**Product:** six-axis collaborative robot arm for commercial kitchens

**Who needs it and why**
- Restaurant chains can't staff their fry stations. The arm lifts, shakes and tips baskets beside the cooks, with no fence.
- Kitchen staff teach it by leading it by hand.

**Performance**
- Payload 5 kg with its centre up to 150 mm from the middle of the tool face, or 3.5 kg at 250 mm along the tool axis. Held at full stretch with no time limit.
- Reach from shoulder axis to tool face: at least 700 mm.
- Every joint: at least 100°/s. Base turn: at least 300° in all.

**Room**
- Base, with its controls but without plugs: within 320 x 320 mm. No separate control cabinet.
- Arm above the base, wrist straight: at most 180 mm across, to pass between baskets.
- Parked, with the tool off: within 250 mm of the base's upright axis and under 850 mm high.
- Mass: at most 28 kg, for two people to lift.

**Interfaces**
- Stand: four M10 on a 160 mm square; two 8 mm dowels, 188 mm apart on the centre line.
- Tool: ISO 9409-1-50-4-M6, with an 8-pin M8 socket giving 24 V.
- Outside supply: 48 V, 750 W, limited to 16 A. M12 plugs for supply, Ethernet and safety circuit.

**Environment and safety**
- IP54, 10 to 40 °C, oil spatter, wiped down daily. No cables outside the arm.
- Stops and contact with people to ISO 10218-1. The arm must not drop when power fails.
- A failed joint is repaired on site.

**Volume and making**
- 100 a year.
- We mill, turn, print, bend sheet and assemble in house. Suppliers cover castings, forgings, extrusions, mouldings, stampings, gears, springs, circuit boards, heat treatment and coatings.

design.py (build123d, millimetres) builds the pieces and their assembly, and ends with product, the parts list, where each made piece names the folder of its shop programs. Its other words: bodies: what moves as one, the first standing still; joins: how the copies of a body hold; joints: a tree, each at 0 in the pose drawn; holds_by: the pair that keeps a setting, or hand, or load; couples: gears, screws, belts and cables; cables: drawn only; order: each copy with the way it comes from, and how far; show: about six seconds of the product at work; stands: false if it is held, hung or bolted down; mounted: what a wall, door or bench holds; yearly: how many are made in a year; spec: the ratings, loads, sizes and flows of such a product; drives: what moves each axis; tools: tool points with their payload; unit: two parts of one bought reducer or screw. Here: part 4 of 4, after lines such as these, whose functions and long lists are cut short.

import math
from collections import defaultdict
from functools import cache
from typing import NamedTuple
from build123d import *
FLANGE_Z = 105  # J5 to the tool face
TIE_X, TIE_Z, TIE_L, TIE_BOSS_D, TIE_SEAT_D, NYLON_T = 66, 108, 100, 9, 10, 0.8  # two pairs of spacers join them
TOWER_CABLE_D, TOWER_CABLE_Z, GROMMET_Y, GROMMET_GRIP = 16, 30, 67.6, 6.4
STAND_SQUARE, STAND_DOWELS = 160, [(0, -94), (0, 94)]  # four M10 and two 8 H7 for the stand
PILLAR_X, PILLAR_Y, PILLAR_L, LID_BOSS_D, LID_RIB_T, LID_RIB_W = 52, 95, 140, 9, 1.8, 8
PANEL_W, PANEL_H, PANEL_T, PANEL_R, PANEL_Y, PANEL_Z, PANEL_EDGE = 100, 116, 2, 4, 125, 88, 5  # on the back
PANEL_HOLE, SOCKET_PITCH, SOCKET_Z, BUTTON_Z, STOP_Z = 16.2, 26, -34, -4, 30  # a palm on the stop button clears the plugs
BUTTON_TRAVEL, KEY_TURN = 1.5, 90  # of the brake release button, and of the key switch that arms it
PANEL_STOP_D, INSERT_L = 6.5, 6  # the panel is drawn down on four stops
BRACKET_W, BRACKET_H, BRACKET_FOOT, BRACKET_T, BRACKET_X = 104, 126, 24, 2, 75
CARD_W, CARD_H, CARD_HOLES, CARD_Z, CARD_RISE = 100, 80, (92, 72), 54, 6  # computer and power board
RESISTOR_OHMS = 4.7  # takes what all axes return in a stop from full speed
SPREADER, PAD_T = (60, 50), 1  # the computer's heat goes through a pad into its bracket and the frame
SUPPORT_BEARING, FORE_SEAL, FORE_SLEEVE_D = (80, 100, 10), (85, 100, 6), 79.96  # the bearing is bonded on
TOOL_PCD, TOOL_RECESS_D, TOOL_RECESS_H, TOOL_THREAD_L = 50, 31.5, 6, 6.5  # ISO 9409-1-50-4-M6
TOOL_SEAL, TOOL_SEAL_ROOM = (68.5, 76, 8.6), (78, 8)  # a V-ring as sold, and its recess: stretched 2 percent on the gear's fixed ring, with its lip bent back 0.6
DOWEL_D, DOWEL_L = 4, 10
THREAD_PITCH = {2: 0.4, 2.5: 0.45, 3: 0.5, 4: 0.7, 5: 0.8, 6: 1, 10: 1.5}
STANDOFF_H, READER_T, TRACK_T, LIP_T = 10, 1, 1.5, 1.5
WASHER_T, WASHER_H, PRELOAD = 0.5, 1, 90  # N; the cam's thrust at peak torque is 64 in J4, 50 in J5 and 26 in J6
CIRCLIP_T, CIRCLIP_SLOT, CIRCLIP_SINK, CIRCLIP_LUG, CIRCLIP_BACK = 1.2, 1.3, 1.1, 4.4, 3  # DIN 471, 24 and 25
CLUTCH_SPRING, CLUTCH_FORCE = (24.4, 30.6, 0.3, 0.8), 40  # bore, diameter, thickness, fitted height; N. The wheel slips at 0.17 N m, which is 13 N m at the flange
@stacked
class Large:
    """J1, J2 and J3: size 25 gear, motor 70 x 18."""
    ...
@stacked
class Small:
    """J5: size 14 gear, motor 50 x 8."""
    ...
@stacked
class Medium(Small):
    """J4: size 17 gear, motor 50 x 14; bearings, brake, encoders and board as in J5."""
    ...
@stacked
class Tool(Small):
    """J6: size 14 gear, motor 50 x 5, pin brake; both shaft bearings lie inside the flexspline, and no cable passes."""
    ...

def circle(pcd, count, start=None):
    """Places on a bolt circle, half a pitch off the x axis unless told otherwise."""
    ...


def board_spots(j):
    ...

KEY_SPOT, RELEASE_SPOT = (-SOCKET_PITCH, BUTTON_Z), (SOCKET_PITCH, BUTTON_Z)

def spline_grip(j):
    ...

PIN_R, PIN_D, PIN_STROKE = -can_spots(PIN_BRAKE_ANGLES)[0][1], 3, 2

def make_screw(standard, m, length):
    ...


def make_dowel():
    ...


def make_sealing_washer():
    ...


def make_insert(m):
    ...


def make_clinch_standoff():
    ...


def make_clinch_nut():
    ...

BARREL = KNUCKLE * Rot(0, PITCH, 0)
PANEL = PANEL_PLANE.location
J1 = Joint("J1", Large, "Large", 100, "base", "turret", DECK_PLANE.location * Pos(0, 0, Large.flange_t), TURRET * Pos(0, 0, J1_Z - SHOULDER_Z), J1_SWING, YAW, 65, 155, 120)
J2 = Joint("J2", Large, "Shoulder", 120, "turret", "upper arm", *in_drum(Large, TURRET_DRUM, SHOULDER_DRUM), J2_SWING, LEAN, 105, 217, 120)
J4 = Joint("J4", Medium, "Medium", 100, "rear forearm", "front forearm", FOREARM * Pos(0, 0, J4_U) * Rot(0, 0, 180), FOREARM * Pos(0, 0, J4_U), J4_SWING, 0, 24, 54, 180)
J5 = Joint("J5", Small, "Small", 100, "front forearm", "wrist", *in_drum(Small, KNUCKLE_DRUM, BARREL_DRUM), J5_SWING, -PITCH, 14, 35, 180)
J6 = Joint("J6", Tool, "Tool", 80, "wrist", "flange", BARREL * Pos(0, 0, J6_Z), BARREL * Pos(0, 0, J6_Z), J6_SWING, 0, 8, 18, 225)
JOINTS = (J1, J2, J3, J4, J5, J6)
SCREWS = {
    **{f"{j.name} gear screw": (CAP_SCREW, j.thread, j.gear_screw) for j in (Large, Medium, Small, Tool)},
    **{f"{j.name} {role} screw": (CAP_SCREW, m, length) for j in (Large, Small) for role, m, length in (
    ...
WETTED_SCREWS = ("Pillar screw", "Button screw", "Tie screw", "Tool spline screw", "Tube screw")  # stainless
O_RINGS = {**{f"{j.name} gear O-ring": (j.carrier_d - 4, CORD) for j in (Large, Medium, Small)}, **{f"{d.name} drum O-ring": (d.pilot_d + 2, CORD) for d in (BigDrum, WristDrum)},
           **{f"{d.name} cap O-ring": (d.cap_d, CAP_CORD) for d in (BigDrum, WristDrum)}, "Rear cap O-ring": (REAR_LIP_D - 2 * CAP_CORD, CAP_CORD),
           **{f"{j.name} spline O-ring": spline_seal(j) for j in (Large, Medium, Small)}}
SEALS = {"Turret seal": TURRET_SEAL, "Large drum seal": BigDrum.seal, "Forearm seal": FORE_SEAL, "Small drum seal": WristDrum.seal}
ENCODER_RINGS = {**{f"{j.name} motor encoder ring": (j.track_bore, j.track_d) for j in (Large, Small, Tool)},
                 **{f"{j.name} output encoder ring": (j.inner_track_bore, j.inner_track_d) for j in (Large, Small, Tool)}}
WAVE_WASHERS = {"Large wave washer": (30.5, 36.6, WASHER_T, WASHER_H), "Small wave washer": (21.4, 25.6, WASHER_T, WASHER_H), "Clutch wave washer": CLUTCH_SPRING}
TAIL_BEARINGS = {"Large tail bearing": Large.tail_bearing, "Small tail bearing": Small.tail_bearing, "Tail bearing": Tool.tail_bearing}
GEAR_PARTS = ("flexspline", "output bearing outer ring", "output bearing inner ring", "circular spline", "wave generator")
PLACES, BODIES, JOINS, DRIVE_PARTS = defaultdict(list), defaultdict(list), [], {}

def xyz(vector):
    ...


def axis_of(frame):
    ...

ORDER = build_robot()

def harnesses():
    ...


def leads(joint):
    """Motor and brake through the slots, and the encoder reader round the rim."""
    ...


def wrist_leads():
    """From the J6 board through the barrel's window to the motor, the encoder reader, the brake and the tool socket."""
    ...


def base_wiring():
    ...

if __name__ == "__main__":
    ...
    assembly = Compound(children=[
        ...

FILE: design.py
        *[at * make_sealing_washer() for at in PLACES["Sealing washer"]],  # Sealing washer
        *[at * make_dowel() for at in PLACES["Dowel"]],  # Dowel
        *[at * make_insert(4) for at in PLACES["Insert M4"]],  # Insert M4
        *[at * make_insert(3) for at in PLACES["Insert M3"]],  # Insert M3
        *[at * make_clinch_standoff() for at in PLACES["Clinch standoff"]],  # Clinch standoff
        *[at * make_clinch_nut() for at in PLACES["Clinch nut"]],  # Clinch nut
        *[at * make_screw(*SCREWS["Large gear screw"]) for at in PLACES["Large gear screw"]],  # Large gear screw
        *[at * make_screw(*SCREWS["Medium gear screw"]) for at in PLACES["Medium gear screw"]],  # Medium gear screw
        *[at * make_screw(*SCREWS["Small gear screw"]) for at in PLACES["Small gear screw"]],  # Small gear screw
        *[at * make_screw(*SCREWS["Tool gear screw"]) for at in PLACES["Tool gear screw"]],  # Tool gear screw
        *[at * make_screw(*SCREWS["Large spline screw"]) for at in PLACES["Large spline screw"]],  # Large spline screw
        *[at * make_screw(*SCREWS["Large mount screw"]) for at in PLACES["Large mount screw"]],  # Large mount screw
        *[at * make_screw(*SCREWS["Large link screw"]) for at in PLACES["Large link screw"]],  # Large link screw
        *[at * make_screw(*SCREWS["Large brake screw"]) for at in PLACES["Large brake screw"]],  # Large brake screw
        *[at * make_screw(*SCREWS["Large board screw"]) for at in PLACES["Large board screw"]],  # Large board screw
        *[at * make_screw(*SCREWS["Small spline screw"]) for at in PLACES["Small spline screw"]],  # Small spline screw
        *[at * make_screw(*SCREWS["Small mount screw"]) for at in PLACES["Small mount screw"]],  # Small mount screw
        *[at * make_screw(*SCREWS["Small link screw"]) for at in PLACES["Small link screw"]],  # Small link screw
        *[at * make_screw(*SCREWS["Small brake screw"]) for at in PLACES["Small brake screw"]],  # Small brake screw
        *[at * make_screw(*SCREWS["Small board screw"]) for at in PLACES["Small board screw"]],  # Small board screw
        *[at * make_screw(*SCREWS["Turret screw"]) for at in PLACES["Turret screw"]],  # Turret screw
        *[at * make_screw(*SCREWS["Plate screw"]) for at in PLACES["Plate screw"]],  # Plate screw
        *[at * make_screw(*SCREWS["Tube screw"]) for at in PLACES["Tube screw"]],  # Tube screw
        *[at * make_screw(*SCREWS["Medium sleeve screw"]) for at in PLACES["Medium sleeve screw"]],  # Medium sleeve screw
        *[at * make_screw(*SCREWS["Knuckle screw"]) for at in PLACES["Knuckle screw"]],  # Knuckle screw
        *[at * make_screw(*SCREWS["Reader screw"]) for at in PLACES["Reader screw"]],  # Reader screw
        *[at * make_screw(*SCREWS["Ring screw"]) for at in PLACES["Ring screw"]],  # Ring screw
        *[at * make_screw(*SCREWS["Pillar screw"]) for at in PLACES["Pillar screw"]],  # Pillar screw
        *[at * make_screw(*SCREWS["Tie screw"]) for at in PLACES["Tie screw"]],  # Tie screw
        *[at * make_screw(*SCREWS["Tool spline screw"]) for at in PLACES["Tool spline screw"]],  # Tool spline screw
        *[at * make_screw(*SCREWS["Bracket screw"]) for at in PLACES["Bracket screw"]],  # Bracket screw
        *[at * make_screw(*SCREWS["Button screw"]) for at in PLACES["Button screw"]],  # Button screw
    ])


# ---------------------------------------------------------------- the product

GREY, NAVY = "#b9bcc6 paint", "#14161f paint"
CASTING = "aluminium A356"
HARD_ALLOY, ALLOY, STAINLESS = "aluminium 7075-T6", "aluminium 6061-T6", "stainless steel 304"
MADE = {
    **dict.fromkeys(("Turret", "Upper arm", "Rear forearm", "Front forearm", "Wrist knuckle", "Wrist barrel"), (CASTING, GREY)),
    **dict.fromkeys(("Front shell", "Rear shell", "Base lid"), ("PC-ABS V0", GREY)),
    **dict.fromkeys(("Large cap", "Small cap"), ("PA12", GREY)),
    **dict.fromkeys(("Large ring", "Small ring"), (ALLOY, "aluminium")),
    **dict.fromkeys(("Tool flange", "Turret seam ring", "Forearm seam ring", "Bottom cover", "Connector panel"), (STAINLESS, "stainless steel")),
    **dict.fromkeys(("Base gasket", "Seam gasket", "Panel gasket"), ("foam", "black rubber")),
    **dict.fromkeys(("Large drive board", "Small drive board", "Tool drive board", "Power board"), ("FR4", "green plastic")),
    **{f"{j.name} {part}": (material, "aluminium") for j in (Large, Medium, Small) for part, material in (("motor housing", HARD_ALLOY), ("output flange", HARD_ALLOY), ("bearing carrier", ALLOY))},
    **{f"{j.name} {part}": made for j in (Large, Medium, Small, Tool) for part, made in (("motor shaft", ("alloy steel 42CrMo4", "nickel")), ("output tube", (ALLOY, "aluminium")))},
    "Base frame": (CASTING, NAVY), "Wrist band": (HARD_ALLOY, "black anodised"), "Rear cap": ("PA12", "black paint"), "Board bracket": ("aluminium 5052-H32", "aluminium"),
    **dict.fromkeys(("Base output flange", "Turret plate"), (HARD_ALLOY, "aluminium")),
    **dict.fromkeys(("Tool bearing carrier", "Large encoder hub", "Small encoder hub", "Large reader mount", "Small reader mount"), (ALLOY, "aluminium")),
    "Brake wheel": ("alloy steel 42CrMo4", "blackened steel"), "Friction washer": ("phosphor bronze", "bronze"), "Bearing retainer": (STAINLESS, "stainless steel"), "Power bracket": ("aluminium 5052-H32", "aluminium")}


def bought(name, material, finish, grams, **more):
    return {"bought": name, "material": material, "finish": finish, "grams": grams, **more}


def threads(spots, m, z0, z1, male=False, pitch=None):
    return [{"male": male, "d": m, "pitch": pitch or THREAD_PITCH[m], "from": [*xyz(spot), z0], "to": [*xyz(spot), z1]} for spot in spots]


def gear_unit(joint, rating, grams):
    j, top = joint.module, joint.module.gear_h - joint.module.spline_h
    parts = {f"{joint.gear} {part}": bought(f"strain wave reducer, hat type with crossed roller bearing, {rating}", "steel", "steel", g) for part, g in zip(GEAR_PARTS, grams)}
    parts[f"{joint.gear} output bearing inner ring"]["threads"] = threads(circle(j.spline_pcd, j.count), j.thread, top, top - spline_grip(j))
    return parts


def motor_unit(j, torque, stator_grams, rotor_grams):
    name = f"frameless servo motor kit {j.stator_d} x {j.stack}, rotor bore {j.rotor_bore}, 48 V, {torque} N m"
    return {f"{j.name} stator": bought(name, "steel", "copper", stator_grams), f"{j.name} rotor": bought(name, "steel", "blackened steel", rotor_grams)}


def brake_unit(j, rating, body_grams, disc_grams):
    name = f"spring-applied disc brake {j.brake_d} x {j.brake_h}, 48 V, {rating}"
    return {f"{j.name} brake body": bought(name, "steel", "zinc steel", body_grams, threads=threads(board_spots(j), j.brake_thread, j.z_brake, j.z_brake + 7.5)),
            f"{j.name} brake disc": bought(name, "steel", "blackened steel", disc_grams)}


def standoff(m, grams):
    return bought(f"brass hexagon spacer, male and female, M{m} x {STANDOFF_H}", "brass", "brass", grams, threads=threads(AXIS, m, -0.75, -6, True) + threads(AXIS, m, 6, 1))


def long_spacer(length, grams):
    return bought(f"aluminium hexagon spacer, male and female, M4 x {length}", "aluminium", "aluminium", grams, threads=threads(AXIS, 4, length + 0.5, length + 6, True) + threads(AXIS, 4, 0, 10))


def panel_socket(name):
    return bought(f"circular connector M12 {name}", "brass", "nickel", 22, threads=threads(AXIS, 16, 0, 10, True, 1.5))


AXIS, STOP_BUTTON, PUSH_BUTTON = [(0, 0)], "emergency stop button 16 mm, 30 mm head, twist release, 2 NC", "push button 16 mm, flat, momentary, changeover, IP65, 48 V 2 A"
KEY_SWITCH = "key switch 16 mm, 2 positions, maintained, 2 changeovers, IP65, 48 V 2 A"
SOLENOID = f"tubular pull solenoid 13 x 14 with flange and return spring, hardened {PIN_D} mm pin, {PIN_STROKE} mm stroke, 48 V 1.5 W"
BOUGHT = {
    **{name: {"bought": "{} M{}x{}".format(*screw), **({"material": STAINLESS, "finish": "stainless steel"} if name in WETTED_SCREWS else {})} for name, screw in SCREWS.items()},
    **{name: {"bought": "ORING {:g}x{:g}".format(*size), "material": "rubber FKM"} for name, size in O_RINGS.items()},
    **{name: bought("rotary lip seal {} x {} x {}, FKM".format(*size), "rubber FKM", "black rubber", round(size[1] * size[2] * (size[1] - size[0]) / 550)) for name, size in SEALS.items()},
    **{name: bought("magnetic encoder ring {} x {}, absolute, two tracks".format(*size), "steel", "blackened steel", round((size[1] ** 2 - size[0] ** 2) / 140)) for name, size in ENCODER_RINGS.items()},
    **{f"{name} {ring} ring": {"bought": f"BEARING {size}"} for name, size in (("Large bearing", 6805), ("Small bearing", 6803)) for ring in ("inner", "outer")},
    **{f"{name} {ring} ring": bought("thin section bearing {} x {} x {}, with two rubber seals".format(*size), "steel", "steel", round(size[1] / share, 1)) for name, size in TAIL_BEARINGS.items() for ring, share in (("inner", 16), ("outer", 9))},
    **{f"Support bearing {ring} ring": bought("thin section bearing {} x {} x {}, radial, 13 kN".format(*SUPPORT_BEARING), "steel", "steel", grams) for ring, grams in (("inner", 54), ("outer", 98))},
    **gear_unit(J1, "size 25, 100:1, 108 N m mean, 157 peak", (125, 465, 395, 175, 150)), **gear_unit(J2, "size 25 high torque, 120:1, 140 N m mean, 217 peak", (125, 465, 395, 175, 150)),
    **gear_unit(J4, "size 17, 100:1, 39 N m mean, 54 peak", (65, 235, 160, 65, 45)), **gear_unit(J5, "size 14 high torque, 100:1, 14 N m mean, 36 peak", (50, 185, 110, 42, 23)),
    **gear_unit(J6, "size 14, 80:1, 11 N m mean, 23 peak", (50, 185, 110, 42, 23)),
    **motor_unit(Large, 1.25, 271, 112), **motor_unit(Medium, 0.42, 112, 49), **motor_unit(Small, 0.25, 83, 33), **motor_unit(Tool, 0.16, 55, 20),
    **brake_unit(Large, "7 W, 1.6 N m", 235, 25), **brake_unit(Small, "4 W, 0.4 N m", 93, 12),
    "Pin brake": bought(SOLENOID, "steel", "zinc steel", 11), "Brake pin": bought(SOLENOID, "steel", "steel", 1),
    **{f"{j.name} encoder reader": bought(f"dual absolute encoder reader for a {j.track_d} ring, 17 and 19 bit, 3.3 V" + ", flat" * (j is Tool), "FR4", "green plastic", grams) for j, grams in ((Large, 8), (Small, 5), (Tool, 5))},
    **{name: bought("wave spring washer {} x {} x {}, ".format(*size) + f"{free} free, {force} N at {size[3]}", "spring steel", "steel", grams, flexible=True)
       for (name, size), (free, force, grams) in zip(WAVE_WASHERS.items(), ((2.3, PRELOAD, 1.3), (1.7, PRELOAD, 0.6), (2.3, CLUTCH_FORCE, 0.6)))},
    **{f"{j.name} circlip": bought(f"shaft circlip DIN 471 {j.circlip} x {CIRCLIP_T}, groove {j.circlip - CIRCLIP_SINK:g} x {CIRCLIP_SLOT}", "spring steel", "blackened steel", 1.8) for j in (Large, Tool)},
    **{f"{j.name} cable sleeve": bought(f"nylon tube {j.tube_bore} x {j.tube_bore - 1}, cut to length", "PA6", "white plastic", grams) for j, grams in ((Large, 2.6), (Medium, 1.4), (Small, 1.2))},
    "Grommet": bought(f"cable grommet for a {TOWER_CABLE_D} hole in a {GROMMET_GRIP} wall", "rubber EPDM", "black rubber", 1.5),
    "Large standoff": standoff(Large.brake_thread, 2), "Small standoff": standoff(Small.brake_thread, 1.7),
    "Lid pillar": long_spacer(PILLAR_L, 16), "Tie spacer": long_spacer(TIE_L, 11), "Sealing washer": {"bought": "NYLON M4"},
    "Cable clip": bought(f"self-adhesive cable clip for {Large.harness_d} mm", "PA6", "white plastic", 0.8),
    "Dowel": {"bought": f"ISO2338 {DOWEL_D}x{DOWEL_L}"}, **{f"Insert M{m}": {"bought": f"INSERT M{m}x{INSERT_L}"} for m in (3, 4)},
    "Clinch standoff": {"bought": f"STANDOFF M3x{CARD_RISE + BRACKET_T}"}, "Clinch nut": {"bought": "CLINCH M3"},
    "Flange seal": bought("V-ring face seal {} x {} x {}, FKM".format(*TOOL_SEAL), "rubber FKM", "black rubber", 3),
    "Computer": bought("single-board computer 100 x 80 with heat spreader, CAN FD and Ethernet, 12 V 15 W", "FR4", "green plastic", 130),
    "Thermal pad": bought("thermal gap pad {} x {}, self-adhesive, 5 W/mK".format(*SPREADER), "silicone", "grey rubber", 9),
    "Braking resistor": bought(f"aluminium-housed resistor {RESISTOR_OHMS} ohm 50 W with thermal switch, opens at 90 C", "aluminium", "gold", 33),
    "Supply socket": panel_socket("L, 5 pins, panel, rear mount, 63 V, 16 A"), "Safety socket": panel_socket("A, 8 pins, panel, rear mount, 30 V, 2 A"),
    "Ethernet socket": panel_socket("D, 4 pins, panel, rear mount, Ethernet"),
    "Socket nut": bought("lock nut M16 x 1.5, 19 across flats", "brass", "nickel", 3, threads=threads(AXIS, 16, PANEL_T, PANEL_T + 3, pitch=1.5)),
    "Tool socket": bought("circular connector M8 A, 8 pins, panel, push-in, 30 V, 1.5 A", "brass", "nickel", 4),
    "Stop button body": bought(STOP_BUTTON, "PA6", "yellow plastic", 5, threads=threads(AXIS, 16, -0.5, -9.5, True, 1)), "Stop button head": bought(STOP_BUTTON, "PA6", "red plastic", 6),
    "Stop button nut": bought(STOP_BUTTON, "PA6", "black plastic", 1.5, threads=threads(AXIS, 16, -PANEL_T, -PANEL_T - 4, pitch=1)), "Stop button contacts": bought(STOP_BUTTON, "PA6", "black plastic", 5),
    "Push button body": bought(PUSH_BUTTON, "PA6", "black plastic", 5, threads=threads(AXIS, 16, -0.5, -16, True, 1)), "Push button head": bought(PUSH_BUTTON, "PA6", "yellow plastic", 1),
    "Key switch body": bought(KEY_SWITCH, "PA6", "black plastic", 6, threads=threads(AXIS, 16, -0.5, -16, True, 1)), "Key switch barrel": bought(KEY_SWITCH, "brass", "nickel", 10),
    "Key switch nut": bought(KEY_SWITCH, "PA6", "black plastic", 1.5, threads=threads(AXIS, 16, -PANEL_T, -PANEL_T - 4, pitch=1)),
    "Push button nut": bought(PUSH_BUTTON, "PA6", "black plastic", 1.5, threads=threads(AXIS, 16, -PANEL_T, -PANEL_T - 4, pitch=1))}


def hinge(joint, name, moves, **more):
    return {"name": name, "type": "hinge", "on": joint.on, "moves": moves, "at": xyz(joint.fixed.position), "axis": xyz(axis_of(joint.fixed)), **more}


product = {
    "name": "Six-axis collaborative kitchen arm",
    "yearly": 100,
    "pieces": {**{name: {"folder": name.lower().replace(" ", "_"), "material": material, "finish": finish} for name, (material, finish) in MADE.items()}, **BOUGHT},
    "bodies": dict(BODIES),
    "joins": JOINS,
    "joints": [*[hinge(j, j.name, j.moves, range=xyz((-j.swing - j.posed, j.swing - j.posed))) for j in JOINTS], *[hinge(j, j.rotor, j.rotor) for j in JOINTS],
               {"name": "brake pin", "type": "slide", "on": J6.on, "moves": "brake pin", "at": xyz((J6.fixed * Pos(0, -PIN_R, Tool.z_reader)).position), "axis": xyz(axis_of(J6.fixed)),
                "range": [0, PIN_STROKE], "holds_by": ["Brake pin-1", "Pin brake-1"]},
               {"name": "stop button", "type": "slide", "on": "base", "moves": "stop button", "at": xyz((PANEL * Pos(0, STOP_Z, 0)).position), "axis": xyz(-axis_of(PANEL)), "range": [0, 4.2],
                "holds_by": ["Stop button head-1", "Stop button body-1"]},
               {"name": "brake wheel", "type": "hinge", "on": J6.rotor, "moves": "brake wheel", "at": xyz((J6.fixed * Pos(0, 0, Tool.z_web)).position), "axis": xyz(axis_of(J6.fixed)),
                "holds_by": ["Friction washer-2", "Brake wheel-1"]},
               {"name": "key", "type": "hinge", "on": "base", "moves": "key", "at": xyz((PANEL * Pos(*KEY_SPOT, 0)).position), "axis": xyz(-axis_of(PANEL)), "range": [0, KEY_TURN],
                "holds_by": ["Key switch barrel-1", "Key switch body-1"]},
               {"name": "release button", "type": "slide", "on": "base", "moves": "release button", "at": xyz((PANEL * Pos(*RELEASE_SPOT, 0)).position), "axis": xyz(-axis_of(PANEL)),
                "range": [0, BUTTON_TRAVEL], "holds_by": ["Push button head-1", "Push button body-1"]}],
    "couples": [{"follows": j.rotor, "drive": j.name, "ratio": j.ratio + 1, "between": DRIVE_PARTS[j.name]["gear"], "unit": True} for j in JOINTS],
    # Rated and peak are no more than motor and drive board give through the gear at 70 percent efficiency, and within the gear's mean and peak limits.
    "drives": [{"joint": j.name, "by": DRIVE_PARTS[j.name]["motor"], "rated": j.rated, "peak": j.peak, "speed": j.speed, "brake": True} for j in JOINTS],
    # Load diagram: 5 kg with its centre within 150 of the flange's middle; 3.5 kg at 250 along the axis.
    "tools": [{"on": "Tool flange-1", "at": xyz((BARREL * Pos(0, 0, FLANGE_Z)).position), "payload_kg": 5}],
    # Rails:
    #   48 V supply, 750 W, limited to 16 A: outside unit -> Supply socket, two pins and two 0.75 mm2 cores a pole -> 15 A blade fuse on the Power board.
    #     Its plug there is a six-way Micro-Fit 3.0 with the middle pair empty, so it doesn't enter the harness's four-way socket, which lies behind fuse and switch.
    #   BUS, 48 V, held by the Computer to 8 A mean and 13.5 A peak: soft-start switch -> harness -> each bridge. The chopper dumps what braking returns into the Braking resistor.
    #     The Large drive boards of J1 and J2 pass it on through a plain link, and that of J3 through a 10 A fuse in the same place.
    #     Each Small drive board takes up to 8 A through a 10 A fuse, and passes 3.5 A of it on through a 5 A fuse. The Tool drive board takes 4 A through a 5 A fuse.
    #   AUX, 48 V 0.55 A, 1 A fuse, never cut: harness -> 3.3 V on each drive board (controller, CAN, encoder reader), and 24 V 0.6 A on the Tool drive board, so a gripper keeps its hold in a stop.
    #   STO, 48 V 0.1 A: a second 1 A fuse -> key switch -> both delayed relays -> harness -> 12 V for each board's gate drivers, which have no other source.
    #   HOLD, 48 V 0.65 A: that fuse -> key switch -> both delayed relays -> the release button at rest -> harness -> all six brake coils.
    #   12 V, 1.6 A: converter on the Power board -> Computer, relay coils and both stop channels.
    # Each motor: three-phase bridge of its drive board, orange lead. Large: 8 A rated, 17 A peak, two 8.5 A contacts and two 0.75 mm2 cores a phase; the others: 4 A rated, 8 A peak, 8 A contacts, 0.5 mm2.
    # Each brake, J1 to J6: between HOLD and a low-side switch of its drive board, red lead. Its current decays against 68 V, so it closes in 20 ms.
    # Each encoder reader: SPI input of its drive board, grey lead. J6 stores its turn count, which its brake keeps true.
    # Stop button: each contact, in series with one channel of the Safety socket, holds one force-guided relay; red and yellow cables. One channel switches plus, the other minus, so a cross short drops both.
    #   The Braking resistor's thermal switch and the key switch lie in the first channel.
    # A stop is of category 1: these two relays tell the Computer at once, the drives halt within 0.25 s and set their brakes, and 0.5 s after the stop two delayed relays cut STO and HOLD.
    #   Their third contacts turn BUS off by a line that never leaves the Power board, so torque goes even if a chafed core keeps STO live. If the supply fails, what the motors return carries the same stop.
    # Safety socket: two stop channels and the three leads of the reset button. It takes the operator's station, with its stop and reset buttons and the guard's switches, which stands beyond the arm's reach
    #   and is left out like the supply unit. The robot has no reset of its own. A reset works only once all four relays have dropped and BUS, STO and HOLD are dead, so a single fault bars the next start.
    # Brake release, green cables: the key stops the robot and only then feeds the button, which feeds HOLD while it is held, with BUS and STO dead. Only the axis chosen on the teach screen lifts its brake,
    #   in pulses. Both are changeovers, so the robot can't run with either stuck.
    # Tool socket: 24 V, 0 V, two inputs, two outputs and RS-485 from the Tool drive board, which also ends the CAN bus; blue lead.
    # Each harness is loose high-flex ETFE cores in a braid, so that it twists freely, one core to a contact. BUS and ground: as far as J3 two 0.75 mm2 cores each, in Micro-Fit 3.0 (2 x 8.5 A);
    #   from J3 to J4 two 0.5 mm2 cores each, into a four-way Pico-Lock 2.0 (2 x 5.5 A); behind the 5 A fuses one 0.5 mm2 core each, in Pico-Lock 2.0 (6.5 A), so J5's inlet plug has only its outer contacts.
    #   A second plug has five of 0.14 mm2, with the CAN FD pair between AUX and the two rails that are cut. Both plugs pass the cable sleeves; through J4 the two-way end goes first.
    # The cables' plugs, the ties that hold each harness beside its plugs, and the beads of sealant round the bottom cover and in the bolted seams at both ends of the wrist aren't drawn
    "cables": [*base_wiring(), *harnesses(), *[lead for j in JOINTS[:5] for lead in leads(j)], *wrist_leads()],
    "order": ORDER,
    "show": [
        {"move": {"J1": 35, "J2": -50, "J3": 45, "J5": -5}, "seconds": 1.4},
        {"move": {"J2": -25, "J3": 55, "J5": 30, "J6": 90}, "seconds": 0.8},
        {"move": {"J5": 15}, "seconds": 0.25}, {"move": {"J5": 30}, "seconds": 0.25},
        {"move": {"J1": -80, "J2": -45, "J3": 100, "J5": -33, "J6": 0}, "seconds": 1.3},
        {"move": {"J4": 175, "J6": -180}, "seconds": 1.1},
        {"move": {j.name: 0 for j in JOINTS}, "seconds": 1.4}],
    "stands": False,
    "mounted": ["Base frame-1"],
    "spec": {"grams": 21000,
             "volts": 48, "watts": 750, "ip": 54, "mates": [["Tool flange-1", f"PCD {TOOL_PCD}"], ["Base frame-1", f"holes {STAND_SQUARE}"]]},
}
